We equip compact proton therapy rooms, and each room needs a robotic patient positioner: a couch on a six-axis arm that stands on the floor.
We expect to build 20 a year.

1. Carry 375 kg lying on the couch, centred up to 50 mm from the middle of its length.
2. The isocentre is 1,950 mm from the base axis and 1,250 mm above the floor. Bring any point of the 1,200 mm nearest the head end there, and turn the patient at least 90° each way from straight out.
3. Lower the couch top to 850 mm or less for loading, and raise it to at least 1,700 mm to pass over imaging equipment. Tilt up to 10° either way about both horizontal axes.
4. Hold the target within 0.5 mm after correction. Under 135 kg the head end may sink 5 mm.
5. Go from loading to isocentre within 60 s.
6. Couch at least 1,800 x 450 mm, with no metal in the 1,200 mm nearest the head end. Accessories clamp to 25 x 10 mm rails; fixation is indexed every 140 mm.
7. No single fault or power cut may drop the patient or release the couch. Couches are exchanged from a trolley.
8. The floor frame has twelve M20 threads on a 574 mm circle, two 16 mm dowels 470 mm apart and a central cable duct. Our load sensor fits a flange to ISO 9409-1-160-6-M10.
9. Supply is 400 V three-phase, 5 kW. Stray neutrons damage electronics near the couch.
10. Without its couch, the arm goes through a 1,000 mm doorway into a lift 2,400 mm long. The whole weighs at most 1,500 kg.
11. Staff wipe it with disinfectant, and patients touch it.
12. Aim for €180,000 each, without the control cabinet. A machine-building shop makes it. It can't lay up glass or carbon, and cover tooling must pay for itself at this volume.

## Design

**1. What 375 kg asks of the joints**

The couch is 2,050 mm long and turns on a vertical axis 550 mm from its foot end. Its middle is then 475 mm ahead of that axis. With the 50 mm allowance the load is at 525 mm; I calculate with 550 mm.

- Wrist, couch level: 375 x 9.81 x 0.55 = 2,020 N m.
- Wrist, tilted 10°, with the load 571 mm above the wrist's centre: 3,680 x (0.55 cos 10° + 0.571 sin 10°) = 2,360 N m.
- Lift axis, level: 3,680 x (1.155 + 0.55) = 6,270 N m, plus about 3,100 N m of the arm's own weight (estimate), gives 9,370 N m.

**2. Swing near the floor, lift with one joint**

A low link swings about the base (A1). A turret turns on its far end (A2), and a forearm lifts from the turret (A3). A three-axis wrist levels and turns the couch.

- A telescopic column loses. The 571 mm between wrist and couch top leaves it 850 - 571 = 279 mm of closed height, with a swinging link still under it, for 850 mm of stroke. That needs a pit.
- A spring balancer loses on cost. Set to offset the arm's own 3,100 N m, it still leaves the drive the patient's 6,270 N m. A larger reducer does both.

**3. Lengths that reach out and fold up**

The low link is 1,250 mm long. The lift axis is 350 mm ahead of A2, and the forearm is 1,155 mm. The wrist reaches 2,755 mm from the base. The worst target, a head-end corner with the couch square to the room, needs at most √((1,950 + 265)² + 1,500²) = 2,675 mm.

The turret is only 690 mm high, so at treatment height the couch's foot passes over it. For delivery the forearm folds back over the low link.

**4. Three wrist axes through one point**

Roll (A4), pitch (A5) and yaw (A6) meet at the wrist's centre. Pitch is carried on both sides. Alone, the roll reducer's bearing would see at least 3,800 of its 4,500 N m from the level load and the wrist's own weight. A crossed-roller bearing, 200 x 226 x 13 mm, therefore carries the wrist closer to its centre.

**5. Drives from catalogues**

Every joint has a servo motor with brake and absolute encoder, a gearhead and a cycloidal reducer.

| Axis | Needed, N m | Rated, N m |
|---|---|---|
| A1 | 790, to reach 6°/s in 1 s with 7,500 kg m² | 2,140 |
| A2 | 400, to reach 10°/s in 1 s | 2,180 |
| A3 | 9,700, tilted 10° | 11,660 |
| A4 | 2,360 | 2,830 |
| A5 | 2,360 | 3,800 |
| A6 | 350, tilted 10° | 2,420 |

A1 and A2 share one reducer, gear pair and gear lid, which saves programs and stock. Their wheels hold no weight and stay unhardened. A4's wheel and pinion hold the patient's roll, so both are hardened and the pinion gets its own ball bearing.

**6. Holding the patient and the couch**

- A3 has two brakes. The motor's gives 12 x 2,390 = 28,700 N m at the axis. A second, on the reducer's input, gives 60 x 239 = 14,300 N m, 1.5 times the load, even if the motor, the gearhead or one of their keys fails.
- A4's and A5's brakes each hold over four times the level load.
- Below its range, the forearm squeezes two buffers and lands on two steel stops. The load at that angle and the peak drive torque together give (9,000 + 12,250) / 0.206 = 103 kN.
- The changer is spring-locked. Air reaches it only through two valves in series, each on its own line through a switch contact that closes at the trolley.

**7. Cables inside, electronics outside**

Drives and controller stay in the cabinet. The arm keeps motors, brakes, encoders, valves, a load sensor, switches, a lamp and one small board. Lines rise from the floor duct through the hollow A1 and A2, whose cable tubes have 70 mm bores. A1 twists a replaceable set by 150° over 0.48 m, or 313° a metre, within the cable's 360°. One outside hose, 42 mm across, serves the couch coupling. It needs no rotary joint, but hangs in a loop.

**8. Iron for stiffness**

The links, turret, wrist head and wrist housing are ductile iron. Aluminium of the same section would sag about 2.4 times as much (170 against 70 GPa). Weldments would need many curved seams and stress relief. A sand-casting pattern is shared by 20 arms a year.

**9. A metal box with a carbon end**

Floor, sides and cross plates of aluminium form a stiff box on the changer. Two carbon lattice beams carry a 24 mm carbon-and-foam top toward the head. Beams and top are bought, because the shop can't lay up carbon. The last metal, two top clamps, ends 1,360 mm from the head end.

**Making**

- Castings: sand-cast, milled and drilled in jigs; paired bearing seats finished in one holding.
- Base plate: flame-cut S355, milled. Hubs, trunnions, roll band and tool flange: turned C45, with bearing journals ground.
- Gear lids: aluminium, milled from plate. Adapters: turned aluminium.
- Link covers and turret lid: formed and painted ABS. The link's two covers share one tool, which glass laminate would also need, along with skills the shop lacks.
- Wrist covers, shroud and interface box: printed PA12, with no tooling.
- Couch box: routed, sawn and laser-cut aluminium. Cut edges within reach are broken.

**Assembly and service**

1. Build up the base, A1 reducer, low link and A1 drive.
2. Add the A2 drive, harness, link covers and turret.
3. Join forearm, roll band and wrist head on the bench, then hang them on the turret.
4. Add wrist housing, flange, tray, sensor, changer and couch.
5. Route the hose, set the axes' zeros with gauge pins, test the brakes and proof-load.

Motors come out without opening a reducer. A3's lies behind the forearm's left trunnion. A5's needs the couch off and the wrist's left trunnion drawn back.

**Check**

- 375 kg: drive torques met. At full stretch the A1 bearing would see roughly 29,000 of 30,000 N m, on estimated masses; this is thin. No target needs full stretch, so the controller keeps the middle of a loaded couch within 2,450 mm of the base axis; targets need √(2,215² + 1,025²) = 2,441 mm at most. The load is then no more than 2,500 mm out, against 2,755 + 550 = 3,305 mm, and the bearing sees about 29,000 - 3,680 x 0.805 = 26,000 N m, to be confirmed from the weighed parts. Couch strength to be proof-loaded.
- Isocentre and 90° turns: reach met, 2,675 of 2,740 mm at treatment height. Clearance to the gantry to be tested.
- Couch top: met, 763 to 1,966 mm against 850 and 1,700 mm.
- Tilt: met. Pitch has 14° left at the lowest position; roll gives about 19° at the highest. The controller stops at 15°, where the load takes 3,680 x (0.55 cos 15° + 0.571 sin 15°) = 2,500 of A4's 2,830 N m; what the couch's weight and the patient's height above its top add has to be worked out.
- 0.5 mm: to be tested. The stretched arm sags about 16 mm under full load (estimate), which the controller's map must remove.
- Head end under 135 kg: about 4.5 mm estimated, to be tested. A 227 kg patient gives about 7.6 mm.
- 60 s: met for direct moves. The slowest full turn takes 360 / 7 = 51 s; detours to be tested.
- Couch size: met, 2,050 x 530 mm against 1,800 x 450 mm. Metal-free length: met, 1,360 mm against 1,200 mm. Rails and 140 mm indexing: met.
- Single faults: missed. A4 and A5 have one brake each, on the motor, so a broken gearhead or key lets the couch tilt to its stop; nothing backs up A3's reducer either. Second brakes in the wrist were left out for cost, but before release A4 and A5 must each get one on the reducer's input, as A3 has; room for them, on A4's hollow input and in the wrist head, has to be worked out. By then the reducers of A3, A4 and A5 also need either a proven strength that a patient support may rely on without a backup, or a catch on the joint itself; this adds cost, and weight on A1's bearing.
- Power cuts and couch release: the brakes cover a power cut and the double valve a valve fault; to be tested. Nothing backs up the changer's own lock: its maker must confirm that it bears about 2,110 N m, from the load tilted 15° and 161 mm above the changer's joint, and that no single broken part opens it, or it needs a second catch. Exchange is to be tested with a trolley that carries the switch's coded magnet.
- Floor frame and sensor flange: met, with twelve M20 screws on 574 mm, dowels 470 mm apart, and six M10 threads on 160 mm. Two of the twelve anchors are reached only after A1 has turned.
- Supply: rated torques at full speed make 2.5 kW at the axes, about 3.2 kW before gearing. Total draw to be tested.
- Neutrons: exposure reduced; encoder and board life to be tested.
- Delivery: met, 790 mm wide for the 1,000 mm doorway and about 1,950 mm long for the 2,400 mm lift, with the hose tied in.
- Mass: met. The budget is 1,180 kg; the pieces add up to about 1,280 of 1,500 kg (estimate), before the parts still to be added.
- Cleaning and touch: missed. Edges are broken, and the interface box has no vent slots, which would let disinfectant in to its board; the board's temperature without them is to be tested, and so is whether disinfectant gets to it through the 3 mm gap between shroud and couch. But the couch beams' open lattice is hard to wipe and needs a metal-free cover, and the hose loop can touch the floor at loading height. A spring hanger on the forearm must keep the loop up; its place, pull and travel have to be worked out. Whether it gives the hose back in every turn of A5 and A6, clear of couch and floor, is to be tested.
- €180,000: not costed; quotes are needed, also to show whether cover tools and casting patterns pay at 20 a year. The shared slewing drive, missing balancer, sand castings and single link-cover tool serve it.
- Shop limits: met, with no lay-up in house.

The changes called for above aren't in the model yet: it lacks the hose's spring hanger, the beams' cover, the second brakes on A4 and A5, and any catch on A3, A4 or A5.

design.py (build123d, millimetres) builds the pieces and their assembly, and ends with product, the parts list, where each made piece names the folder of its shop programs. Its other words: bodies: what moves as one, the first standing still; joins: how the copies of a body hold; joints: a tree, each at 0 in the pose drawn; couples: gears, screws, belts and cables; cables: drawn only; order: each copy with the way it comes from, and how far; show: about six seconds of the product at work; stands: false if it is held, hung or bolted down; mounted: what a wall, door or bench holds; yearly: how many are made in a year; spec: the ratings, loads, sizes and flows of such a product; drives: what moves each axis; tools: tool points with their payload; tolerances: datums, sizes and fits that matter, by piece. Part 1 of 5:

FILE: design.py
"""Six-axis patient positioner for proton therapy, with its tool changer and couch."""

import math
from collections import namedtuple
from functools import cache

from build123d import *


# ---------------------------------------------------------------- axes
LINK = 1250                     # A1 to A2
LIFT_X, LIFT_Z = 350, 510       # A3, ahead of A2 and above the floor
FOREARM = 1155                  # A3 to the wrist's centre
SWING, SLEW, LIFT = 32, -106, -1
SWING_LIMIT, LIFT_RANGE, ROLL_LIMIT, PITCH_RANGE = 150, (-16, 50), 30, (-65, 30)
OVERRUN = 2                     # the stops of A3, A4 and A5 are met this many degrees past their limits, but for A3's lower and A5's upper one
FIT, PRESS, LEAD = 0.02, 0.01, 1        # play and interference a side, lead-in chamfer
SEAT_FIT, KEY_FIT = 0.06, 0.1           # play a side of hubs, lids and reducers in milled seats, and of the keys of the motors and of A5's plug-in shaft
BREAK = 0.4                             # on cut edges that a hand meets, unless the piece is tumbled
STOCK, DRAFT, RIDGE = 4, 1.5, 0.8       # on cast faces that are machined; draft of walls, and of crowns at the parting

# ---------------------------------------------------------------- threads and holes
Thread = namedtuple("Thread", "pitch clear head counterbore key")
METRIC = {3: Thread(0.5, 3.4, 5.5, 6.5, 2.5), 4: Thread(0.7, 4.5, 7, 8, 3), 5: Thread(0.8, 5.5, 8.5, 10, 4), 6: Thread(1, 6.6, 10, 11, 5),
          8: Thread(1.25, 9, 13, 15, 6), 10: Thread(1.5, 11, 16, 18, 8), 12: Thread(1.75, 13.5, 18, 20, 10), 16: Thread(2, 17.5, 24, 26, 14),
          20: Thread(2.5, 22, 30, 33, 17)}
SUNK_HEAD, DRILL_POINT, RUN_OUT = 2.24, 140, 2      # ISO 10642 head in diameters; drilled pitches under a thread
# kind: tap (blind), nut (tapped through), clear, sunk (countersunk), ream, plain, slot (radial, for a pin); fine: a pitch that isn't the coarse one.
# The plane's z points out of the piece.
Holes = namedtuple("Holes", "plane points kind size depth sink sink_d fine", defaults=(0, 0, 0))
DOWEL = {10: (20, 12), 6: (16, 10)}     # ISO 2338: length, and how deep it is pressed in
STOP_PIN, PLUG = (20, 40), (10, 8)      # ISO 8735 pull-out dowel, m6 in H7, pressed in with retaining compound; DIN 906 screw plug M10 x 1
# A stepped bore in a casting or plate: (diameter, floor) from wide to narrow, under the plane; raw is the cored hole.
# Each step has a lead-in, but for a first one that is only a relief.
Bore = namedtuple("Bore", "plane steps raw relief", defaults=(False,))


def ring(radius, count, start=0, pitch=None):
    turns = [math.radians(start + k * (pitch or 360 / count)) for k in range(count)]
    return [(radius * math.cos(a), radius * math.sin(a)) for a in turns]


def up(z):
    return Plane.XY.offset(z)


def down(z):
    return Plane((0, 0, z), (1, 0, 0), (0, 0, -1))


def side(sign, y, x=0, z=0):
    """A face that looks to the left (+1) or right (-1) of a link."""
    return Plane((x, sign * y, z), (1, 0, 0), (0, sign, 0))


def ahead(x, sign=1):
    """A face that looks along a link; its own x points down."""
    return Plane((x, 0, 0), (0, 0, -1), (sign, 0, 0))


def outward(radius, turn, z):
    """A face that looks away from the z axis."""
    return Plane(Rot(0, 0, turn) * Pos(radius, 0, z) * Rot(0, 90, 0))


def reamed(plane, radius=0, turn=0, d=10, through=0):
    """The hole for a dowel, or for the gauge pin that sets an axis's zero; through is the wall that it passes."""
    return Holes(plane, ring(radius, 1, turn), "ream", d, through + 1 if through else DOWEL[d][1])


def slotted(plane, radius, turn, d=10):
    """The slot by which a dowel clocks a bought unit on its pilot."""
    return Holes(plane, ring(radius, 1, turn), "slot", d, DOWEL[d][0] - DOWEL[d][1] + 1)


def facing(slot, plane):
    """The dowel's hole in the face that lies against a slot."""
    return Holes(plane, [(x, -y) for x, y in slot.points], "ream", slot.size, DOWEL[slot.size][1])


# ---------------------------------------------------------------- bought motors and gearheads
Motor = namedtuple("Motor", "square circle screw flange pilot shaft reach key stator brake encoder socket grams watts torque holding")
MOTOR_400 = Motor(60, 70, 5, 6, 50, 14, 28, 5, 66, 30, 22, 10, 1800, 400, 1.27, 1.5)
MOTOR_600 = Motor(60, 70, 5, 6, 50, 14, 28, 5, 100, 36, 24, 10, 2400, 600, 1.91, 3)
MOTOR_750 = Motor(80, 90, 6, 8, 70, 19, 35, 6, 105, 46, 28, 16, 3400, 750, 2.39, 4.5)
MOTOR_1000 = Motor(80, 90, 6, 8, 70, 19, 35, 6, 125, 42, 28, 16, 3900, 1000, 3.18, 3.8)
MOTOR_2000 = Motor(100, 115, 6, 8, 95, 24, 45, 8, 118, 38, 24, 16, 6500, 2000, 6.36, 12)
# length: output face to the motor's face, or to the motor's axis if it is a right-angle one; arm: its axis to the motor's face;
# hollow: its output is a keyed bore for a plug-in shaft, and its screws pass through it from behind
Gearhead = namedtuple("Gearhead", "d circle screw pilot shaft reach key length arm ratio motor grams hollow", defaults=(False,))
GEARHEAD = {"A1": Gearhead(80, 70, 6, 60, 20, 40, 6, 48, 95, 4, MOTOR_1000, 4400), "A2": Gearhead(80, 70, 6, 60, 20, 40, 6, 93, 0, 4, MOTOR_1000, 2100),
            "A3": Gearhead(115, 100, 8, 80, 25, 50, 8, 120, 0, 10, MOTOR_2000, 6000), "A4": Gearhead(80, 70, 6, 60, 20, 40, 6, 111, 0, 20, MOTOR_750, 2600),
            "A5": Gearhead(60, 68, 5, 40, 14, 35, 5, 42, 80, 15, MOTOR_600, 1900, True), "A6": Gearhead(60, 52, 5, 40, 14, 35, 5, 42, 80, 15, MOTOR_400, 1900)}
PILOT, ADAPTER, COLLAR, RUN = 3, 14, 20, 0.2        # pilots' height, a gearhead's motor flange, its shaft's shoulder, gap inside a unit
KEY_PROUD = {5: 2, 6: 2.5, 8: 3}                    # DIN 6885 keys
Gears = namedtuple("Gears", "module wheel pinion width")
SLEW_GEARS, ROLL_GEARS, PINION_WIDTH, BACKLASH = Gears(2, 128, 22, 18), Gears(1.5, 70, 26, 16), 20, 0.1
SLEW_APART, ROLL_APART = (g.module * (g.wheel + g.pinion) / 2 for g in (SLEW_GEARS, ROLL_GEARS))

# ---------------------------------------------------------------- A1 and A2: hollow cycloidal reducer, from its carrier's face up
SLEW_RATIO, SLEW_R, SLEW_HIGH = 37.34, 266, 110
SLEW_CARRIER_R, SLEW_INNER_R, SLEW_BORE_R, SLEW_CARRIER_HIGH = 200, 190, 56, 100
SLEW_SPIGOT_R, SLEW_SPIGOT_TOP, SLEW_BOLT_R = 222, 118, 252
SLEW_CARRIER_HOLES = Holes(up(SLEW_CARRIER_HIGH), ring(160, 18, 10), "clear", 16, SLEW_CARRIER_HIGH, 44)
SLEW_CASE_TAPS = Holes(up(SLEW_HIGH), ring(SLEW_BOLT_R, 24), "tap", 12, 28)
SLOT_TURN, SLEW_CARRIER_SLOT = 37.5, slotted(down(0), 160, 0)
SLEW_CASE_SLOTS = Holes(up(SLEW_HIGH), ring(SLEW_BOLT_R, 3, SLOT_TURN), "slot", 10, SLEW_HIGH)      # one takes a dowel, another the gauge pin
SLEW_LID_TAPS = Holes(up(SLEW_SPIGOT_TOP), ring(205, 10, 30), "tap", 8, 20)
SLEW_WHEEL_BORE_R, SLEW_WHEEL_TAPS = 50, Holes(up(SLEW_SPIGOT_TOP), ring(62, 6), "tap", 6, 12)
SLEW_WHEEL_HOLES = Holes(up(SLEW_GEARS.width), SLEW_WHEEL_TAPS.points, "clear", 6, SLEW_GEARS.width, 7)
DRIVE_TURN = {"A1": -45, "A2": 30}      # where each motor stands about its axis
Lid = namedtuple("Lid", "r high pocket gears apart tube_r seal_r seal_high spigot_r screws turn ports taps bearing", defaults=((), None))
GRIP_HOLES = Holes(up(4), ring(62, 2, 90), "clear", 5, 4)       # of the grip that holds the harness over A2
GRIP_TAPS = Holes(up(40), GRIP_HOLES.points, "tap", 5, 10)
CLAMP_HOLES = Holes(up(8), [(-32, 0), (32, 0)], "clear", 6, 8)
LID_CLAMP = Plane(Rot(0, 0, -DRIVE_TURN["A1"]) * Pos(105, 100, 40) * Rot(0, 0, 70))     # a hose clamp holds it over A1
SLEW_LID = Lid(216, 40, 23, SLEW_GEARS, SLEW_APART, 40, 50, 10, SLEW_INNER_R, Holes(up(40), SLEW_LID_TAPS.points, "clear", 8, 40, 9), 0, ring(95, 2, 150, 120),
               (GRIP_TAPS, Holes(LID_CLAMP, CLAMP_HOLES.points, "tap", 6, 11)))
# A cable tube stands on a spigot with an O-ring, and ends in a hardened and ground track for the lid's seal.
Tube = namedtuple("Tube", "outside inside holes groove_r groove_z track")
CORD, GROOVE, TUBE_SEAT_R, TUBE_SEAT = 2.5, 3.3, 40, 16
SLEW_TUBE_HOLES = Holes(up(6), ring(47, 3, 30), "clear", 4, 6)
SLEW_TUBE = Tube([(TUBE_SEAT_R - SEAT_FIT - LEAD, -TUBE_SEAT), (TUBE_SEAT_R - SEAT_FIT, LEAD - TUBE_SEAT), (TUBE_SEAT_R - SEAT_FIT, 0), (55, 0), (55, 6), (40.5, 6), (40.5, 143), (40, 144), (40, 159), (39, 160)],
                 [(37, -TUBE_SEAT), (35, 2 - TUBE_SEAT), (35, 158), (37, 160)], SLEW_TUBE_HOLES, TUBE_SEAT_R - 2, -9, (40, 144, 159))
SLOT_AT = {a: [turn + SLOT_TURN + 120 * k for k in range(3)] for a, turn in DRIVE_TURN.items()}

# ---------------------------------------------------------------- base
BASE_STEPS, SEAT = [(268, 33), (306, 20), (360, 10)], 6         # (radius, height), and the carrier's recess
BASE_TOP = BASE_STEPS[0][1]
A1_Z = BASE_TOP - SEAT
BASE_BORE = Bore(up(BASE_TOP), [(2 * (SLEW_CARRIER_R + SEAT_FIT), SEAT), (2 * TUBE_SEAT_R, BASE_TOP + 0.5)], 66)
# The building's floor frame is levelled and grouted to the isocentre; twelve M20 socket screws and two dowels fix the plate on it
ANCHOR_R, ANCHOR_TURN = 287, 15         # the gauge pin sets A1 to this angle, and the robot is delivered so
ANCHOR_HOLES = Holes(up(BASE_STEPS[1][1]), ring(ANCHOR_R, 12), "clear", 20, BASE_STEPS[1][1])
FRAME_DOWELS = Holes(down(0), ring(235, 2, 90), "ream", 16, BASE_TOP + 1)
BASE_DOWEL, BASE_ZERO = facing(SLEW_CARRIER_SLOT, up(A1_Z)), reamed(up(BASE_TOP), SLEW_BOLT_R, SLOT_AT["A1"][1] + ANCHOR_TURN)
# The robot's lines end in one connector, sunk in the plate's underside; the cabinet's plug comes up to it from the floor duct
CONNECTOR_R, CONNECTOR_SEAT, CONNECTOR_FLANGE, CONNECTOR_PINS, CONNECTOR_GRIP = 54, 9, 4, 14, 56      # heights over the floor of the contacts' ends and of the cable grip's mouth
CONNECTOR_RECESS = Bore(down(0), [(2 * CONNECTOR_R + 2, CONNECTOR_SEAT)], BASE_BORE.raw, True)
CONNECTOR_HOLES = Holes(down(CONNECTOR_SEAT - CONNECTOR_FLANGE), ring(47, 4, 45), "clear", 4, CONNECTOR_FLANGE)
TRIM_IN, TRIM_OUT, TRIM = 318, 395, 3
TRIM_HOLES = Holes(up(TRIM), ring(340, 6, 30), "sunk", 4, TRIM)
STOP_R, STOP_TURN, STOP_SIZE, STOP_Z, BUFFER_D, BUFFER, BUFFER_STUD = 287, 169, (30, 70, 56), 41, 30, 20, 8     # met 2 degrees past A1's limits
STOP_HOLES = Holes(up(STOP_SIZE[2]), [(0, -13), (0, 13)], "clear", 12, STOP_SIZE[2], 9)     # the screws bear a run into the stop at full speed with the drive on
STOP_TAPS = [Holes(side(s, STOP_SIZE[1] / 2, 0, STOP_Z), [(0, 0)], "tap", BUFFER_STUD, 10) for s in (1, -1)]
STOP_PLACES = [Rot(0, 0, s * STOP_TURN) * Pos(STOP_R, 0, BASE_STEPS[1][1]) for s in (1, -1)]
BASE_HOLES = [ANCHOR_HOLES, Holes(up(A1_Z), SLEW_CARRIER_HOLES.points, "nut", 16, A1_Z), Holes(up(A1_Z), SLEW_TUBE_HOLES.points, "tap", 4, 10),
              Holes(down(CONNECTOR_SEAT), CONNECTOR_HOLES.points, "tap", 4, 10), FRAME_DOWELS, BASE_DOWEL, BASE_ZERO, Holes(up(BASE_STEPS[2][1]), TRIM_HOLES.points, "nut", 4, BASE_STEPS[2][1]),
              Holes(ANCHOR_HOLES.plane, [tuple((at * Pos(*p)).position)[:2] for at in STOP_PLACES for p in STOP_HOLES.points], "nut", STOP_HOLES.size, BASE_STEPS[1][1])]

# ---------------------------------------------------------------- low link and its cover
RAKE, HEM_Z = 3, 92             # the cover's lower edge rises toward the turret
HEM = Plane(Pos(0, 0, HEM_Z) * Rot(0, -RAKE, 0))
# height over the hem, centre and radius of the base end, half width at the waist, radius of the turret end
COVER_ROWS = [(-20, 0, 347, 244, 304), (70, 2, 303, 220, 298), (150, 16, 242, 180, 292), (250, 44, 152, 108, 285)]
COVER_LEAN = [(1.08, 1.02), (1.23, 1.08), (1.37, 1.17), (1.46, 1.28)]        # how much a wall widens, seen level, at the base end and the waist
TURRET_Z = 327
COVER_TOP = [(-400, 168, 0), (165, 338, 120), (500, 254, 300), (640, 254, 500), (915, TURRET_Z - 5, 200), (1600, TURRET_Z - 5, 0)]      # x, z, radius
COVER_WALL, COVER_EDGE, COVER_HOLE_R = 5, 16, 283
SEAM_BACK, COVER_SEAM = 9, 1    # a seam under the washers lets both covers come off round the turret's foot
COVER_SCREWS = [(LINK, 233, 8), (40, 122, 6)]       # x, z and thread, on both flanks
LOW_ROWS = [(0, 0, 329, 231, 293), (70, 2, 292, 210, 289), (150, 16, 230, 169, 283)]
LOW_KEEL, LOW_SOLE = (-70, 0, 321, 208, 232), 23
A1_DECK, A2_Z = A1_Z + SLEW_HIGH, TURRET_Z - SLEW_HIGH
LOW_TOP = [(-400, 160), (390, 160), (560, A2_Z + STOCK), (1600, A2_Z + STOCK)]
LOW_WALL, LOW_PAD, LOW_PAD_GAP, LOW_PAD_OVER = 12, 44, 0.15, 20
LOW_ROOM_ROWS = [(-58, 0, 300, 199, 226), (0, 0, 310, 218, 279), (150, 16, 215, 156, 270)]
LOW_ROOM_TOP = [(215, 146), (392, 146), (562, 209), (990, 209), (1040, 184), (1600, 184)]
A1_ROOM = [(0, -10), (309, -10), (312, LOW_SOLE), (312, 72, 10), (274, 110, 10), (274, A1_DECK - STOCK, 3), (218, A1_DECK - STOCK), (217, 160), (213, 195), (0, 195)]
STOP_LUG, LUG_R, LUG_Z = 56, 274, 50
ACCESS_R, ACCESS_SILL, ACCESS = 20, 110, ring(ANCHOR_R, 10, 60 - ANCHOR_TURN, 30)     # ten anchors are open at once, unpowered; they hold the arm while it is swung off the last two
HOISTS, HOIST_BOSS = [(330, 135), (790, 175)], (19, 30)     # x and z of M16 threads in both flanks, each side of the folded robot's centre of mass
WELL_WALL = [(0, 0), (326, 0), (326, 78, 20), (288, 116, 10), (288, 170), (0, 170)]
RIB_X, RIB_Z, RIB, RIB_OPENING, CORE_BLEND = (680, 900), 140, 10, (300, 110), 8
WINDOW_X, WINDOW_SIZE, BELLY_X, BELLY_R, RISER_R = 460, (130, 90), 1080, 90, 36     # cable ways
BELLY = Plane(HEM.from_local_coords((BELLY_X, 0, LOW_KEEL[0])), HEM.x_dir, -HEM.z_dir)
BELLY_PLATE_R, BELLY_PLATE, BELLY_SEAT = 116, 2, 2
BELLY_HOLES = Holes(up(BELLY_PLATE), ring(104, 6), "clear", 5, BELLY_PLATE)
A1_SEAT = Bore(down(A1_DECK - STOCK), [(540, STOCK), (2 * (SLEW_SPIGOT_R + SEAT_FIT), 30)], 432, True)
A2_TOP = Plane((LINK, 0, A2_Z + STOCK))
A2_SEAT = Bore(A2_TOP, [(2 * (SLEW_CARRIER_R + SEAT_FIT), STOCK), (2 * TUBE_SEAT_R, STOCK + TUBE_SEAT + 2)], 60)
BELLY_BORE = Bore(BELLY, [(2 * BELLY_PLATE_R + 4, BELLY_SEAT)], 2 * BELLY_R - 6, True)
A1_HOLES = Holes(up(LOW_TOP[0][1]), SLEW_CASE_TAPS.points, "clear", 12, LOW_TOP[0][1] - A1_DECK, 2)
A2_TAPS = [Holes(A2_TOP.offset(-STOCK), SLEW_CARRIER_HOLES.points, "nut", 16, 33), Holes(A2_TOP.offset(-STOCK), SLEW_TUBE_HOLES.points, "tap", 4, 10)]
BELLY_TAPS = Holes(BELLY.offset(-BELLY_SEAT), BELLY_HOLES.points, "nut", 5, LOW_WALL - BELLY_SEAT)
LOW_DOWELS = [reamed(down(A1_DECK), SLEW_BOLT_R, -SLOT_AT["A1"][0]), facing(SLEW_CARRIER_SLOT, A2_TOP.offset(-STOCK))]
LOW_ZEROS = [reamed(A1_HOLES.plane, SLEW_BOLT_R, SLOT_AT["A1"][1], through=A1_HOLES.depth), reamed(A2_TOP, SLEW_BOLT_R, SLOT_AT["A2"][0])]
WASHER_OUT, WASHER_IN = [(18, 0), (18, 2), (16, 4)], [(4.5, 0), (4.5, 4)]

# ---------------------------------------------------------------- plugs: one for each line, in a panel under the link cover and in another on the forearm's hatch
Coupling = namedtuple("Coupling", "d thread long")      # a panel socket with its plug on
COUPLINGS = {"Power": Coupling(26, 20, 60), "Wrist power": Coupling(21, 20, 50), "Feedback": Coupling(19, 16, 45), "Signal": Coupling(19, 16, 45), "Air": Coupling(19, 16, 30)}
COUPLING_STUD, COUPLING_PITCH, ANGLE_FOOT, ANGLE_WALL = 10, 1.5, 50, 6
Panel = namedtuple("Panel", "long high plugs screws")   # an aluminium angle; plugs: kind, and place along and up its outer face
LINK_PANEL = Panel(220, 100, [(kind, 35 * k - 87.5, 42) for k, kind in enumerate(["Power"] * 4 + ["Wrist power"] * 2)]
                   + [(kind, 26 * k - 91, 78) for k, kind in enumerate(["Feedback"] * 6 + ["Signal", "Air"])], Holes(up(ANGLE_WALL), [(34, -70), (34, 70)], "clear", 6, ANGLE_WALL))
HATCH_PANEL = Panel(130, 50, [("Wrist power", 16, 32), ("Wrist power", -16, 32), ("Feedback", 48, 32), ("Feedback", -48, 32)], Holes(up(ANGLE_WALL), [(16, -32), (16, 32)], "nut", 5, ANGLE_WALL))
PANEL_SEAT, DECK = Plane((284, 65, LOW_TOP[0][1])), LOW_TOP[0][1] - LOW_ROOM_TOP[0][1]
PANEL_TAPS = Holes(PANEL_SEAT, LINK_PANEL.screws.points, "nut", 6, DECK)
LINK_EARTH, LUG = Holes(PANEL_SEAT, [(10, 121), (34, 121)], "nut", 5, DECK), 1        # on a masked spot

# ---------------------------------------------------------------- turret
TURRET_BACK_R, TURRET_HALF, TURRET_FLANK, TURRET_SHOULDER, TURRET_CHIN = 175, 255, 108, 215, 268
FOOT_R, FOOT_RIM, FLARE_BLEND = 280, 340, 30
FLARE = [(FOOT_R, FOOT_RIM), (268, 358), (248, 375), (212, 404), (184, 444), (168, 490)]
CROWN_ROWS = [(-200, 560, 330), (-130, 628, 330), (-40, 669, 360), (80, 687, 520), (220, 689, 1000), (370, 690, 4000)]     # x, height, radius across
CROWN_EDGE, TURRET_WALL, LEDGE, LEDGE_HIGH = 14, 13, 58, 16
HUB_R, TONGUE, CHEEK_IN, CHEEK_OUT, HUB_GAP = 181, 188, 195, 257, 5
SEAM_TILT = 11
SEAM = Plane(Pos(0, 0, 594) * Rot(0, -SEAM_TILT, 0))       # under the lid
LID_FRONT, LID_WALL, LID_GAP = 204, 4, 1
LID_SCREWS = [(-128, 58, 35), (142, 196, 25)]       # x, y and the standoff's length, on both sides
DIMPLE_R, WELL_AT, WELL_SIZE, WELL_FLOOR = 11, (8, 104), 96, 42
RECESS_D, RECESS_SEAT = 30, 350
FOOT_HOLES = Holes(up(410), ring(SLEW_BOLT_R, 15, 75, 15), "clear", 12, 410 - TURRET_Z, 410 - RECESS_SEAT, RECESS_D)
FOOT_ROOM = [(0, 280), (218, 280), (218, 381, 15), (150, 452), (0, 452)]
FOOT_BORE = Bore(down(TURRET_Z), [(2 * (SLEW_SPIGOT_R + SEAT_FIT), SLEW_SPIGOT_TOP - SLEW_HIGH + SLEW_LID.high + STOCK)], 2 * FOOT_ROOM[1][0])      # bored on past the gear lid
FITTING_SQUARE, FITTING_PLATE, FITTING_HIGH, HOSE_D = 84, 3, 30, 42
GLAND_D, GLAND_BORE, GLAND_NECK = 24, 20, 8
FITTING_HOLES = Holes(up(FITTING_PLATE), ring(48, 4, 45), "clear", 5, FITTING_PLATE)
LID_TAPS = Holes(SEAM, [(x, s * y) for x, y, _ in LID_SCREWS for s in (1, -1)], "tap", 5, 10)
LID_HOLES = [Holes(up(h + LID_WALL), [(x, y), (x, -y)], "clear", 5, LID_WALL) for x, y, h in LID_SCREWS] + [
    Holes(up(WELL_FLOOR), [(WELL_AT[0] + x, y - WELL_AT[1]) for x, y in FITTING_HOLES.points], "clear", 5, LID_WALL),
    Holes(up(WELL_FLOOR), [(WELL_AT[0], -WELL_AT[1])], "plain", GLAND_D, LID_WALL)]

# ---------------------------------------------------------------- A3, A5, A6: solid cycloidal reducers, from the output face back
# through: its carrier is open on the axis, and its input shaft has a keyed socket in that end too
Reducer = namedtuple("Reducer", "carrier_r inner_r flange_r flange body_r length pilot_r bolts taps rear plate gearhead ratio grams case_slot carrier_slot through", defaults=(False,))
NOSE = 10
LIFT_REDUCER = Reducer(122, 108, 162, 40, 135, 125, 50, Holes(up(-NOSE), ring(148, 24, 7.5), "clear", 12, 40, 13), Holes(up(0), ring(86, 18), "tap", 16, 26),
                       Holes(down(-125), ring(122, 8, 22.5), "tap", 8, 18), 16, GEARHEAD["A3"], 239, 57000, slotted(down(-NOSE - 40), 148, 0), slotted(up(0), 100, 10), True)
PITCH_REDUCER = Reducer(90, 83, 119, 38, 101, 104, 35, Holes(up(-NOSE), ring(110, 24, 7.5), "clear", 8, 38, 9), Holes(up(0), ring(65, 15), "tap", 12, 22),
                        Holes(down(-104), ring(92, 8, 22.5), "tap", 6, 12), 10, GEARHEAD["A5"], 201, 22000, slotted(down(-NOSE - 38), 110, 0, 6), slotted(up(0), 46, 12))
YAW_REDUCER = Reducer(80, 73, 110, 38, 90, 80, 35, Holes(up(-NOSE), ring(100, 16, 11.25), "clear", 8, 38, 9), Holes(up(0), ring(62, 12), "tap", 12, 22),
                      Holes(down(-80), ring(81, 6), "tap", 6, 12), 12, GEARHEAD["A6"], 161, 14000, slotted(down(-NOSE - 38), 100, 0, 6), slotted(up(0), 62, 15, 6))
LIFT_SEAT = CHEEK_IN - NOSE - LIFT_REDUCER.flange
LIFT_BEARING, PITCH_BEARING, ROLL_BEARING = (170, 215, 22), (70, 110, 20), (200, 226, 13)     # 61834 and 6014, pressed on ground m5 journals; crossed rollers 20013, clamped on an h5 one
FLOAT = 1       # their outer rings slide in H7 seats: each reducer alone locates its joint
LIFT_BORE = Bore(side(-1, TONGUE, LIFT_X, LIFT_Z), [(332, TONGUE - LIFT_SEAT), (2 * (LIFT_REDUCER.body_r + SEAT_FIT), 84)], 2 * (LIFT_REDUCER.body_r - STOCK), True)
BEARING_CORE_R = 101
LIFT_BEARING_BORE = Bore(side(1, TONGUE, LIFT_X, LIFT_Z), [(LIFT_BEARING[1] + FIT, LIFT_BEARING[2] + FLOAT)], 2 * BEARING_CORE_R)
LIFT_TAPS = Holes(side(-1, LIFT_SEAT, LIFT_X, LIFT_Z), LIFT_REDUCER.bolts.points, "tap", 12, 26)
LIFT_WALL, LIFT_WINDOW, FOOT_DECK = 108, (90, 170), (100, 392)      # the reducer wall's inner face, the cable window, the foot's thick part
LIFT_BOSS = [(0, LIFT_WALL), (HUB_R - 3, LIFT_WALL, 10), (HUB_R - 3, TONGUE), (0, TONGUE)]
BEARING_BOSS = [(BEARING_CORE_R, 158), (122, 158, 5), (140, 170), (140, TONGUE), (BEARING_CORE_R, TONGUE)]
BARREL_ROOM = [(HUB_R - 20, -TONGUE - 40), (HUB_R - 19, -LIFT_SEAT - STOCK, 3), (LIFT_REDUCER.body_r - STOCK, -LIFT_SEAT - STOCK), (LIFT_REDUCER.body_r - STOCK, -LIFT_WALL - 3),
               (HUB_R - 15, 3 - LIFT_WALL, 5), (HUB_R - 15, TONGUE - TURRET_WALL - 1, 8), (BEARING_CORE_R, TONGUE - TURRET_WALL - 1), (BEARING_CORE_R, TONGUE + 40)]
# A3's stops are on a lug each side of the cable window. Going up, a buffer under each lug meets a gusset in the forearm. Going down, a shelf in the forearm squeezes
# a larger buffer by 3, then lands on a steel stop with the wrist 43 over the floor. The two stops bear the rated load and the drive's peak together, 103 kN
WINDOW_TURN, HORN_R, HORN_HALF, HORN_END, HORN_AT, GUSSET = 21, 232, 22, 182, (206, 112), 30
LIFT_BUFFER_D, LIFT_STOP, LIFT_STOP_Y, LIFT_OVERRUN = 40, 17, 158, 1.5      # the steel stops are faced at assembly, so that both bear at this angle past the limit
SHELF_R, SHELF_Y = 185, 88
LIFT_STOP_OUT = [(LIFT_BUFFER_D / 2, 0), (LIFT_BUFFER_D / 2, LIFT_STOP - LEAD), (LIFT_BUFFER_D / 2 - LEAD, LIFT_STOP)]
LIFT_STOP_HOLE = Holes(up(LIFT_STOP), [(0, 0)], "clear", 8, LIFT_STOP, 11)
HORN = Pos(LIFT_X, 0, LIFT_Z) * Rot(0, -WINDOW_TURN, 0)


def horn_face(y, t=1):
    """A place on a lug's drafted upper (+1) or lower (-1) face, seen from A3."""
    return Pos(HORN_AT[0], y, t * (HORN_HALF - abs(y) * math.tan(math.radians(DRAFT)))) * Rot(90 - t * (90 + math.copysign(DRAFT, y)), 0, 0)


HORN_TAPS = [Holes(Plane(HORN * horn_face(s * y, t)), [(0, 0)], "tap", BUFFER_STUD, deep) for y, t, deep in ((HORN_AT[1], -1, 10), (HORN_AT[1], 1, 10), (LIFT_STOP_Y, 1, 17)) for s in (1, -1)]
TURRET_DOWELS = [reamed(down(TURRET_Z), SLEW_BOLT_R, -SLOT_AT["A2"][1]), facing(LIFT_REDUCER.case_slot, LIFT_TAPS.plane)]
HUB_BOLT_R, HUB_PIN_TURN = 128, 11.25
TURRET_ZEROS = [reamed(down(TURRET_Z), SLEW_BOLT_R, -SLOT_AT["A2"][0], through=70), reamed(LIFT_BEARING_BORE.plane, HUB_BOLT_R, HUB_PIN_TURN)]

# ---------------------------------------------------------------- forearm
ROLL_X, BAND = 790, 156
BAND_R = (142, 116)
# x, half width, top, bottom, corner radius, slope of the crown's edge
ARM_ROWS = [(0, 255, 180, 180, 16, 4), (125, 253, 200, 173, 22, 10), (300, 226, 174, 158, 38, 7), (540, 185, 152, 145, 70, 8),
            (690, 159, 144, 142, 108, 13), (ROLL_X, 142, 142, 142, 142, 20)]
ARM_ROOM_ROWS = [(110, 234, 185, 160, 20, 10), (300, 205, 162, 146, 34, 7), (540, 165, 140, 133, 60, 8), (690, 140, 131, 129, 98, 13), (748, 124, 124, 124, 124, 20)]
FORK_R, FORK_RISE, FORK_LIP, FORK_CHIN, CORED_GAP = 197, 10, 92, 116, 5        # the last: from a cored face to a reducer
PANEL = [(195, 96), (690, 36), (690, -26), (195, -116)]
PANEL_DEEP, PANEL_CORNER, PANEL_BLEND = 8, 16, 7
CAP_R, CAP, CAP_SEAT, HUB_BORE_R, HUB_FLANGE_R, HUB_FLANGE = 146, 13, 228, 112, 143, 22
HUB_NECK = CAP_SEAT - CHEEK_IN
HUB_TOP = HUB_NECK + HUB_FLANGE
CHEEK_BORES = [Bore(side(s, CHEEK_OUT + STOCK), [(2 * CAP_R + 3, CHEEK_OUT + STOCK - CAP_SEAT), (2 * HUB_BORE_R, CHEEK_OUT + STOCK - CHEEK_IN + 1)], 2 * (HUB_BORE_R - STOCK), True) for s in (-1, 1)]
HUB_HOLES = Holes(up(HUB_TOP), ring(HUB_BOLT_R, 16), "clear", 12, HUB_FLANGE, 13)
CHEEK_TAPS = [Holes(side(s, CAP_SEAT), HUB_HOLES.points, "nut", 12, HUB_NECK) for s in (-1, 1)]
CHEEK_DOWEL, CHEEK_ZERO = reamed(side(-1, CAP_SEAT), HUB_BOLT_R, HUB_PIN_TURN), reamed(side(1, CAP_SEAT), HUB_BOLT_R, HUB_PIN_TURN, through=HUB_NECK)
HUB_PIN, HUB_DOWEL = reamed(up(HUB_TOP), HUB_BOLT_R, HUB_PIN_TURN, through=HUB_FLANGE), facing(LIFT_REDUCER.carrier_slot, down(0))
CAP_HOLES = Holes(up(CAP), ring(HUB_BOLT_R, 4, 56.25), "sunk", 5, CAP)
CAP_TAPS = Holes(up(HUB_TOP), CAP_HOLES.points, "tap", 5, 10)
HUB_CARRIER_HOLES = Holes(up(HUB_TOP), LIFT_REDUCER.taps.points, "clear", 16, HUB_TOP, 17)
HUB_RIM = [(HUB_BORE_R - SEAT_FIT - LEAD, 0), (HUB_BORE_R - SEAT_FIT, LEAD), (HUB_BORE_R - SEAT_FIT, HUB_NECK), (HUB_FLANGE_R, HUB_NECK), (HUB_FLANGE_R, HUB_TOP - LEAD), (HUB_FLANGE_R - LEAD, HUB_TOP)]
# A3's second brake lies in the right hub and holds the reducer's input, past the motor, the gearhead and their keys. It alone bears 1.5 times the rated load
BRAKE_R, BRAKE_SEAT, BRAKE_HIGH, BRAKE_TORQUE, BRAKE_SHAFT, BRAKE_KEY, BRAKE_REACH = 62, 12, 42, 60, 20, 6, 54      # the last: of its shaft, under the carrier's face
BRAKE_HOLES = Holes(up(BRAKE_SEAT + BRAKE_HIGH), ring(55, 4, 35), "clear", 6, BRAKE_HIGH, 7)
BRAKE_LEAD_TURN, BRAKE_LEAD_Z, BRAKE_NOTCH = -10, 17, 12        # its lead passes between the screws of hub and cheek
BRAKE_LEAD_HOLE = Holes(outward(HUB_BORE_R, BRAKE_LEAD_TURN, BRAKE_LEAD_Z), [(0, 0)], "plain", 8, HUB_BORE_R - BRAKE_R + 1)
CAP_OUT = [(CAP_R, 0), (CAP_R, CAP - 3), (CAP_R - 3, CAP)]
CHEEK_HOISTS = Holes(up(HUB_R), [(0, s * CAP_SEAT) for s in (1, -1)], "tap", 12, 20)      # on top of each cheek, for eyebolts
CLAMP_X, CLAMP_STAND, CLAMP_PAD, CLAMP_R, CLAMP_WIDE = (-100, 755), 50, 155, 42, 46
CLAMP_GROOVES, CLAMP_GROOVE = (-11, 11), (4, 3)     # between its ribs
CAP_CLAMP_TAPS = Holes(up(CAP), [(CLAMP_X[0], x) for x, _ in CLAMP_HOLES.points], "nut", 6, CAP)
PAD_TAPS = Holes(side(-1, CLAMP_PAD, CLAMP_X[1]), [(0, x) for x, _ in CLAMP_HOLES.points], "tap", 6, 11)
HATCH, HATCH_SEAT, HATCH_BOSS = Plane(Pos(340, 0, -156) * Rot(0, -3, 0) * Rot(180, 0, 0)), 6, (126, 20)      # underneath, for the A4 motor and the wrist's plugs
HATCH_TAPS = Holes(HATCH.offset(-HATCH_SEAT), BELLY_HOLES.points, "nut", 5, HATCH_BOSS[1] - HATCH_SEAT)
HATCH_PANEL_AT = Rot(0, 0, 90) * Rot(0, 180, 0)       # its plugs look to the right
HATCH_HOLES = Holes(up(BELLY_PLATE), [tuple((HATCH_PANEL_AT * Pos(*p)).position)[:2] for p in HATCH_PANEL.screws.points], "clear", 5, BELLY_PLATE)

# ---------------------------------------------------------------- A4: hollow cycloidal reducer, from the output face back
ROLL_RATIO, ROLL_FACE = 36.75, 850
ROLL_CARRIER_R, ROLL_INNER_R, ROLL_BORE_R, ROLL_CARRIER = 92, 90, 28, 88
ROLL_NOSE_R, ROLL_FLANGE_R, ROLL_FLANGE, ROLL_BODY_R, ROLL_LONG, ROLL_WHEEL_Z = 108, 138, 22, 119, 105, 103
ROLL_SEAT = ROLL_FACE - ROLL_X
ROLL_CARRIER_HOLES = Holes(down(-ROLL_CARRIER), ring(76, 12, 15), "clear", 10, ROLL_CARRIER, 33)
ROLL_CASE_HOLES = Holes(up(ROLL_FLANGE - ROLL_SEAT), ring(129, 12, 15), "clear", 8, ROLL_FLANGE)
ROLL_CASE_SLOT, ROLL_CARRIER_SLOT = slotted(down(-ROLL_SEAT), 129, 0, 6)._replace(depth=ROLL_FLANGE), slotted(up(0), 76, 0)
ROLL_LID_TAPS = Holes(down(-ROLL_LONG), ring(107, 6, 30), "tap", 6, 14)
ROLL_WHEEL_BORE_R, ROLL_WHEEL_TAPS = 25, Holes(down(-ROLL_WHEEL_Z), ring(34, 6), "tap", 5, 10)
ROLL_WHEEL_HOLES = Holes(up(ROLL_GEARS.width), ROLL_WHEEL_TAPS.points, "clear", 5, ROLL_GEARS.width, 7)
# A4's pinion holds the patient's weight, so it has a bearing of its own: a 6204, clamped on the gearhead's shaft with a DIN 988 ring.
# Its outer ring floats in the lid and centres the gearhead, whose pilot has play
PINION_BEARING, PINION_RING_R, PINION_RING, PINION_KEY = (20, 47, 14), 14, 2, 18
PINION_SHOULDER, KEYWAY_FLOOR = COLLAR - PINION_RING - PINION_BEARING[2], GEARHEAD["A4"].shaft / 2 + KEY_PROUD[GEARHEAD["A4"].key] - GEARHEAD["A4"].key
ROLL_LID = Lid(116, 35, 18, ROLL_GEARS, ROLL_APART, 20, 26, 7, 98, Holes(up(35), ROLL_LID_TAPS.points, "clear", 6, 35, 11), 45, ring(44, 2, 120, 120), bearing=PINION_BEARING)
ROLL_TUBE_HOLES = Holes(up(5), ring(34, 3), "clear", 4, 5)
ROLL_TUBE = Tube([(19, -142), (20, -141), (20, -128), (20.5, -127), (20.5, -TUBE_SEAT), (ROLL_BORE_R - SEAT_FIT - LEAD, -TUBE_SEAT), (ROLL_BORE_R - SEAT_FIT, LEAD - TUBE_SEAT), (ROLL_BORE_R - SEAT_FIT, 0), (40, 0), (40, 5)],
                 [(18, -142), (17, -141), (17, 3), (19, 5)], ROLL_TUBE_HOLES, ROLL_BORE_R - 2, -9, (20, -141, -128))
NOSE_BORE = Bore(ahead(ROLL_X), [(2 * (ROLL_BODY_R + SEAT_FIT), 56)], 2 * (ROLL_BODY_R - STOCK))
NOSE_TAPS = Holes(ahead(ROLL_X), ROLL_CASE_HOLES.points, "tap", 8, 21)
NOSE_DOWEL = facing(ROLL_CASE_SLOT, ahead(ROLL_X))
# The band is the housing of A4's second bearing, which takes the wrist's weight close to its centre.
BAND_BORE_R, BAND_PILOT, BAND_BEARING, BAND_SEAT, BAND_RELIEF = 102, 54, 136, 55, (106, 129)        # the last: room for the clamp ring
BAND_PILOT_R, BAND_MOUTH_R = ROLL_NOSE_R + FIT, (ROLL_BEARING[1] + FIT) / 2
BAND_OUT = [(BAND_R[0], 0.5), (BAND_R[0], 26), (BAND_R[1], BAND - 1), (BAND_R[1] - 1, BAND)]
BAND_IN = [(ROLL_FLANGE_R + 0.5, 0.5), (ROLL_FLANGE_R + 0.5, ROLL_FLANGE), (BAND_PILOT_R + LEAD, ROLL_FLANGE), (BAND_PILOT_R, ROLL_FLANGE + LEAD), (BAND_PILOT_R, BAND_PILOT), (BAND_BORE_R, BAND_PILOT),
           (BAND_BORE_R, BAND_RELIEF[1]), BAND_RELIEF, (BAND_RELIEF[0], BAND_BEARING - FLOAT), (BAND_MOUTH_R, BAND_BEARING - FLOAT), (BAND_MOUTH_R, BAND - LEAD / 2), (BAND_MOUTH_R + LEAD / 2, BAND)]
BAND_HOLES = Holes(up(BAND), ROLL_CASE_HOLES.points, "clear", 8, BAND - ROLL_FLANGE, BAND - BAND_SEAT, 16)
ROLL_STOP_Z, ROLL_STOP_R, ROLL_ZERO_Z = 104, 85, 72     # a pin from below runs in a pocket of the head's collar; the gauge pin goes in from the left
BAND_DOWEL = facing(ROLL_CASE_SLOT, down(ROLL_FLANGE))
BAND_PINS = [reamed(outward(130, 0, ROLL_STOP_Z), d=STOP_PIN[0], through=130 - BAND_BORE_R + 1), reamed(outward(135, 90, ROLL_ZERO_Z), through=135 - BAND_BORE_R)]

# ---------------------------------------------------------------- wrist, from its centre
HEAD_BACK, HEAD_R, HEAD_LEFT, PITCH_FACE = ROLL_FACE - FOREARM, PITCH_REDUCER.flange_r, 104, 132
HEAD_RIGHT = PITCH_FACE - NOSE - PITCH_REDUCER.flange
BAND_X = ROLL_X - FOREARM
COLLAR_R, JOURNAL_R, JOURNAL_X = 97, ROLL_BEARING[0] / 2, (BAND_X + BAND_BEARING, BAND_X + BAND_BEARING + ROLL_BEARING[2])
HEAD_COLLAR = [(0, HEAD_BACK - SEAT), (COLLAR_R + 3, HEAD_BACK - SEAT), (COLLAR_R + 3, -242, 3), (103, -232, 2), (103, -221, 2), (108, -220, 2), (108, -196, 6), (50, -144), (0, -144)]      # as cast
# The clamp ring slides over the collar with its six tabs in as many flutes. The journal is shorter than the bearing, so the screws pull the ring on the inner race
RING_R, RING, RING_PULL, FLUTE_D = (COLLAR_R + 0.3, 103.5), 4, 0.2, 28
JOURNAL_BACK, FLUTE_AT = JOURNAL_X[0] + RING_PULL, ring(COLLAR_R + 3, 6)
COLLAR_CUT = [(COLLAR_R, HEAD_BACK - SEAT), (HEAD_R, HEAD_BACK - SEAT), (HEAD_R, JOURNAL_X[1]), (JOURNAL_R, JOURNAL_X[1]), (JOURNAL_R, JOURNAL_BACK + LEAD), (JOURNAL_R - LEAD, JOURNAL_BACK), (COLLAR_R, JOURNAL_BACK)]
FLUTES = Holes(ahead(HEAD_BACK - SEAT, -1), FLUTE_AT, "plain", FLUTE_D, JOURNAL_BACK - HEAD_BACK + SEAT)
RING_HOLES = Holes(up(RING), ring(COLLAR_R - 5, 6), "clear", 5, RING)
RING_TAPS = Holes(ahead(JOURNAL_BACK, -1), RING_HOLES.points, "tap", 5, 11)
ROLL_POCKET = [(r, BAND_X + ROLL_STOP_Z + x) for r, x in ((ROLL_STOP_R - 3, -13), (COLLAR_R + 5, -16), (COLLAR_R + 5, 16), (ROLL_STOP_R - 3, 13))]
ROLL_POCKET_HALF = ROLL_LIMIT + OVERRUN + math.degrees(math.atan(STOP_PIN[0] / 2 / ROLL_STOP_R))
PITCH_STOP_R, PITCH_SLOT = 92, (22, 8)      # a pin in the left cheek runs in an arc of the head's face
PITCH_OVERRUN = 0.5     # degrees of that arc past the upper limit: the pin stops the housing short of the head's collar and the band
NECK_Y, NECK_R, NECK_BORE_R, WRIST_BLEND = 12, 67, 56, 8
HEAD_BORES = [Bore(side(-1, HEAD_RIGHT), [(2 * (PITCH_REDUCER.body_r + SEAT_FIT), 38)], 2 * (PITCH_REDUCER.body_r - STOCK)),
              Bore(side(1, HEAD_LEFT), [(PITCH_BEARING[1] + FIT, PITCH_BEARING[2] + FLOAT)], 100),
              Bore(ahead(HEAD_BACK - SEAT, -1), [(2 * (ROLL_CARRIER_R + SEAT_FIT), SEAT)], 2 * (NECK_BORE_R - NECK_Y))]
HEAD_TAPS = [Holes(side(-1, HEAD_RIGHT), PITCH_REDUCER.bolts.points, "tap", 8, 19), Holes(ahead(HEAD_BACK, -1), ROLL_CARRIER_HOLES.points, "tap", 10, 23)]
HEAD_DOWELS = [facing(PITCH_REDUCER.case_slot, HEAD_TAPS[0].plane), facing(ROLL_CARRIER_SLOT, HEAD_TAPS[1].plane)]
HEAD_ZEROS = [reamed(side(1, COLLAR_R, BAND_X + ROLL_ZERO_Z)), reamed(side(1, HEAD_LEFT), PITCH_STOP_R, 180)]
# A5's motor and gearhead come out as one through a window in the head's front, under a flush hatch; sizes are across and high
HEAD_WINDOW_Y, HEAD_WINDOW, HEAD_HATCH, HEAD_HATCH_WALL, HEAD_HATCH_GAP, KEEPER, CARTRIDGE_LIFT = 24, (86, 72), (102, 116), 4, 1, 3, 8
HEAD_HATCH_HOLES = [Holes(Plane(Rot(0, 90 + turn, 0) * Pos(0, HEAD_WINDOW_Y, HEAD_R)), [(0, -34), (0, 34)], "sunk", 4, HEAD_HATCH_WALL + 1) for turn in (-24, 24)]
HEAD_HATCH_TAPS = [Holes(holes.plane.offset(-HEAD_HATCH_WALL), holes.points, "nut", 4, 11) for holes in HEAD_HATCH_HOLES]
PEAR_R, PEAR_TOP_R, FORK_WALL, FORK_CLEAR = 120, 55, 25, HEAD_R + 5
FORK_IN = {-1: PITCH_FACE + CORED_GAP, 1: HEAD_LEFT + 6}
FORK_OUT = {s: y + FORK_WALL for s, y in FORK_IN.items()}
YAW_FACE, NECK_TOP, THROAT_R, YAW_NECK_R = 306, 242, 122, 111       # shoulder and neck are milled with A6's seat, to clear the flange's skirt by 2 and 3
YAW_SEAT = YAW_FACE - NOSE - YAW_REDUCER.flange
PEAR_Z = YAW_FACE - YAW_REDUCER.length - YAW_REDUCER.plate - GEARHEAD["A6"].length
THROAT = [(0, 120), (74, 120), (100, 175, 150), (THROAT_R, 224, 25), (THROAT_R, NECK_TOP + STOCK - 1, 2), (YAW_NECK_R + STOCK, NECK_TOP + STOCK + 1, 2), (YAW_NECK_R + STOCK, YAW_SEAT), (0, YAW_SEAT)]       # as cast
THROAT_FLOOR = FORK_CLEAR + 11
THROAT_ROOM = [(0, THROAT_FLOOR), (68, THROAT_FLOOR, 8), (94, 192, 20), (94, 218, 5), (86, 226), (86, 310), (0, 310)]
PITCH_BORE_R, PITCH_FLANGE_R, PITCH_FLANGE, TRUNNION_R, MOTOR_WINDOW_R, CABLE_WINDOW_R = 78, 101, 12, 56, 47, 24
PITCH_NECK = FORK_OUT[-1] - PITCH_FACE
CHEEK = {s: side(s, y) for s, y in FORK_OUT.items()}
FORK_BORES = [*[Bore(CHEEK[s], [(2 * r, FORK_WALL + 1)], 2 * (r - STOCK)) for s, r in ((-1, PITCH_BORE_R), (1, TRUNNION_R))],
              Bore(up(YAW_SEAT), [(2 * (YAW_REDUCER.body_r + SEAT_FIT), 38)], 2 * (YAW_REDUCER.body_r - STOCK))]
PITCH_HUB_HOLES = Holes(up(PITCH_NECK + PITCH_FLANGE), ring(90, 20), "clear", 8, PITCH_FLANGE)

PITCH_CARRIER_HOLES = Holes(up(PITCH_NECK + PITCH_FLANGE), PITCH_REDUCER.taps.points, "clear", 12, PITCH_NECK + PITCH_FLANGE, 16)
TRUNNION_HOLES = Holes(up(8), ring(68, 6), "clear", 8, 8)
PEAR_SCREWS, PEAR_HIGH, PEAR_WALL, PEAR_BOSS_R, PEAR_GRIP = [(-58, 116), (58, 116), (0, -111)], 30, 3, 7, 12
KNOB_HIGH, KNOB_ROOM_R = 42, 31      # the upper disc is hollow, for the A6 motor's encoder
PEAR_HOLES = Holes(up(PEAR_HIGH + 5), PEAR_SCREWS, "clear", 4, PEAR_HIGH + 5, PEAR_HIGH + 5 - PEAR_GRIP)
FORK_TAPS = {s: [Holes(CHEEK[s], holes.points, "nut", 8, FORK_WALL), Holes(CHEEK[s], [(x, -s * z) for x, z in PEAR_SCREWS], "tap", 4, 12)] for s, holes in ((-1, PITCH_HUB_HOLES), (1, TRUNNION_HOLES))}
YAW_TAPS = Holes(up(YAW_SEAT), YAW_REDUCER.bolts.points, "tap", 8, 19)
PITCH_HUB_PIN, PITCH_HUB_DOWEL = reamed(PITCH_HUB_HOLES.plane, 90, 9, 6, PITCH_FLANGE), facing(PITCH_REDUCER.carrier_slot, down(0))
FORK_DOWEL, YAW_DOWEL = reamed(CHEEK[-1], 90, 9, 6), facing(YAW_REDUCER.case_slot, up(YAW_SEAT))
YAW_ZERO_Z, IN_LINE = 251, -90      # A6's gauge pin sets the couch in line with the forearm, head end out
FORK_PINS = [reamed(CHEEK[1], PITCH_STOP_R, 0, STOP_PIN[0], FORK_WALL), reamed(CHEEK[1], PITCH_STOP_R, 180, through=FORK_WALL), reamed(outward(YAW_NECK_R, 180, YAW_ZERO_Z), d=6)]
THROAT_PORT = Holes(Plane(outward(93, -35, 160).location * Rot(0, 25, 0)), [(0, 0)], "nut", PLUG[0], 14, fine=1)

# ---------------------------------------------------------------- flange, sensor, changer
FLANGE_R, FLANGE_TOP, SENSOR_R, SENSOR, CHANGER = 120, 22, 100, 45, (37, 35)
ISO_PILOT_R, ISO_CIRCLE_R, DOWEL_TURN = 50, 80, 15      # ISO 9409-1-160-6-M10
FLANGE_OUT = [(FLANGE_R - LEAD, NECK_TOP + 2 - YAW_FACE), (FLANGE_R, NECK_TOP + 2 + LEAD - YAW_FACE), (FLANGE_R, FLANGE_TOP - LEAD), (FLANGE_R - LEAD, FLANGE_TOP)]
FLANGE_IN = [(114, NECK_TOP + 2 - YAW_FACE), (114, -5), (YAW_REDUCER.carrier_r + FIT + LEAD, -5), (YAW_REDUCER.carrier_r + FIT, LEAD - 5), (YAW_REDUCER.carrier_r + FIT, 0),
             (20, 0), (20, FLANGE_TOP - 8), (ISO_PILOT_R, FLANGE_TOP - 8), (ISO_PILOT_R, FLANGE_TOP - LEAD), (ISO_PILOT_R + LEAD, FLANGE_TOP)]
FLANGE_HOLES = [Holes(up(FLANGE_TOP), YAW_REDUCER.taps.points, "clear", 12, FLANGE_TOP, 13), Holes(up(FLANGE_TOP), ring(ISO_CIRCLE_R, 6, 45), "tap", 10, 16),
                reamed(up(FLANGE_TOP), ISO_CIRCLE_R, DOWEL_TURN), Holes(up(FLANGE_TOP), ring(110, 6), "tap", 6, 12)]
FLANGE_PINS = [facing(YAW_REDUCER.carrier_slot, down(0)), reamed(outward(FLANGE_R, 180 - IN_LINE, YAW_ZERO_Z - YAW_FACE), d=6, through=FLANGE_R - FLANGE_IN[0][0])]
SENSOR_SLOT, MASTER_SLOT, TOOL_SLOT = slotted(down(0), ISO_CIRCLE_R, -DOWEL_TURN), slotted(down(0), ISO_CIRCLE_R, 0), slotted(up(CHANGER[1]), ISO_CIRCLE_R, 0)
SENSOR_DOWEL, SENSOR_PLUG_Z = facing(MASTER_SLOT, up(SENSOR)), 32
GUIDE_PINS, GUIDE_PIN = ring(ISO_CIRCLE_R, 2, 90), (12, 16)     # clock the changer's halves
SENSOR_HOLES = [Holes(up(SENSOR), FLANGE_HOLES[1].points, "clear", 10, SENSOR, 13), Holes(up(SENSOR), ring(ISO_CIRCLE_R, 6, 15), "tap", 10, 20)]
CHANGER_HOLES = Holes(up(CHANGER[0]), SENSOR_HOLES[1].points, "clear", 10, CHANGER[0], 12)
CHANGER_TAPS = Holes(up(CHANGER[1]), ring(ISO_CIRCLE_R, 6, 45), "tap", 12, 24)

# ---------------------------------------------------------------- couch, from the wrist's centre
COUCH_Z = YAW_FACE + FLANGE_TOP + SENSOR + sum(CHANGER)
COUCH_TOP, COUCH_HALF, COUCH_FOOT, COUCH_FRONT, COUCH_HEAD = 571, 265, -550, 70, 1500
FLOOR_PLATE, WALL_PLATE, DECK_PLATE, TOP_PLATE, RIB_PLATE = 25, 12, 6, 24, 20
INNER_HALF, WALL_TOP = COUCH_HALF - WALL_PLATE, COUCH_TOP - DECK_PLATE
SHROUD_R, SHROUD_BACK, SHROUD_Z, BOX_HALF, BOX_BACK, BOX_Z, PRINT_WALL = 132, -230, 305, 185, -340, 338, 3
BEAM_THICK, BEAM_WEB, BEAM_HIGH, BEAM_ROOT, BEAM_TIP, BEAM_RAKE = 40, 12, 62, -350, 810, 60
LATTICE_FROM, LATTICE_PITCH, LATTICE_CELLS, CHORD, STRUT, LATTICE_R = 168, 48, 12, 9, 6, 3
BEAM_Z = COUCH_TOP - TOP_PLATE - BEAM_HIGH
# The front plate and two ribs stand across the floor, between the beams; they take the beams' load to the changer, and bear the deck
RIB_Y, RIB_HALF, FRONT_SCREWS, RIB_SCREWS, RIB_DECK_X = (52, -102, -325), INNER_HALF - BEAM_THICK, (140, 175), (30, 80, 175), 90
BEAM_BOLTS, TOP_SCREWS = [(y, z) for y in RIB_Y for z in (500, 532)], (94, 126)
TOP_CLAMP = (30, 60, 8)         # a bar on each root corner of the top
FLOOR_SCREWS = (-500, -380, -260, -140, -20, 40)
END_SCREWS, DECK_SCREWS = (465, 520), (-500, -330, -160, 0)
CORNER_BLOCK, CORNER_SCREWS = (20, 35), [(-512, 526), (-530, 510), (-530, 478)]
END_SLOT, END_SLOT_Z = (42, 10), 495
RAIL_FROM, RAIL_TO, RAIL_Z, RAIL_SECTION, RAIL_STAND, RAIL_SCREWS = -498, -55, 534, (25, 10), 10, (-473, -276, -79)     # EN ISO 19054 rail
SPACER_OUT, SPACER_IN = [(8, 0), (8, RAIL_STAND)], [(3.3, 0), (3.3, RAIL_STAND)]
HEAD_CORNER, NOTCH_R, NOTCH_PITCH, NOTCH_FROM, NOTCHES = 120, 6, 140, -530, 14
FLOOR_TOP = up(COUCH_Z + FLOOR_PLATE)
FLOOR_HOLES, FLOOR_DOWEL = Holes(FLOOR_TOP, CHANGER_TAPS.points, "clear", 12, FLOOR_PLATE, 13), facing(TOOL_SLOT, down(COUCH_Z))

# ---------------------------------------------------------------- service tray, on the tool flange: all that feeds sensor and changer stays on the robot when the couch is lifted off
TRAY, TRAY_GAP, COUCH_GAP, EAR_Y, SHROUD_WALL = 6, 1, 3, -147, 5
TRAY_TOP, FLANGE_Z = up(BOX_Z + TRAY), YAW_FACE + FLANGE_TOP
GLAND_AT, BOARD_AT, BOARD_SIZE, BOARD_STAND = (138, -195), (0, -285), (110, 60, 1.6), 12
BOARD_HOLES = Holes(up(BOARD_SIZE[2]), [(x, y) for x in (-50, 50) for y in (-25, 25)], "plain", 3.2, BOARD_SIZE[2])
BOX_BOSSES = [(s * (BOX_HALF - 8), y) for y in (BOX_BACK + 8, SHROUD_BACK - 18) for s in (1, -1)]
LAMP_AT, LAMP_D = (-158, 415), 16
Block = namedtuple("Block", "at size holes")        # a bought unit with a foot at each end
VALVE, DOCK_SWITCH = (Block(at, size, Holes(up(4), [(0, s * (size[1] / 2 + 5)) for s in (1, -1)], "clear", 4, 4)) for at, size in (((-55, -185), (70, 44, 40)), ((-117, -160), (25, 36, 26))))
TRAY_SCREWS = Holes(TRAY_TOP, FLANGE_HOLES[3].points, "clear", 6, TRAY)
TRAY_EARTH, BOX_HOLES = Holes(TRAY_TOP, [(70, -128), (45, -128)], "nut", 5, TRAY), Holes(down(BOX_Z), [(x, -y) for x, y in BOX_BOSSES], "plain", 5.3, TRAY)
TRAY_HOLES = [TRAY_SCREWS, TRAY_EARTH, BOX_HOLES, *[Holes(TRAY_TOP, [(at[0] + x, at[1] + y) for x, y in holes.points], "nut", size, TRAY) for at, holes, size in (
    (GLAND_AT, FITTING_HOLES, 5), (BOARD_AT, BOARD_HOLES, 3), (VALVE.at, VALVE.holes, 4), (DOCK_SWITCH.at, DOCK_SWITCH.holes, 4))]]


# ================================================================ features that many pieces share
def lathe_section(points, axis=Axis.Z):
    """A closed (radius, height) outline, ready to revolve about Z or X; a third number rounds that corner."""
    corners = [Vector(p[:2] if axis == Axis.Z else p[1::-1]) for p in points]
    with BuildSketch(Plane.XZ) as section:
        with BuildLine():
            Polyline(*corners, close=True)
        make_face()
        for corner, (_, _, *radius) in zip(corners, points):
            if radius:
                fillet(section.vertices().sort_by_distance(corner)[0], *radius)
    return section.sketch


def turned(outside, inside=None):
    """The section between two profiles that both run upward."""
    return lathe_section(outside + (inside or [(0, outside[0][1]), (0, outside[-1][1])])[::-1])


def tube(r_out, r_in, z0, z1):
    return turned([(r_out, z0), (r_out, z1)], [(r_in, z0), (r_in, z1)])


def thread_pitch(holes):
    return holes.fine or METRIC[holes.size].pitch


def drill_size(holes):
    if holes.kind in ("tap", "nut"):
        return round(round((holes.size - thread_pitch(holes)) * 20) / 20, 2)
    return METRIC[holes.size].clear if holes.kind in ("clear", "sunk") else holes.size


def drill_depth(holes):
    """How deep the full diameter of a blind hole goes."""
    return holes.depth + (RUN_OUT * thread_pitch(holes) if holes.kind == "tap" else 0.5)
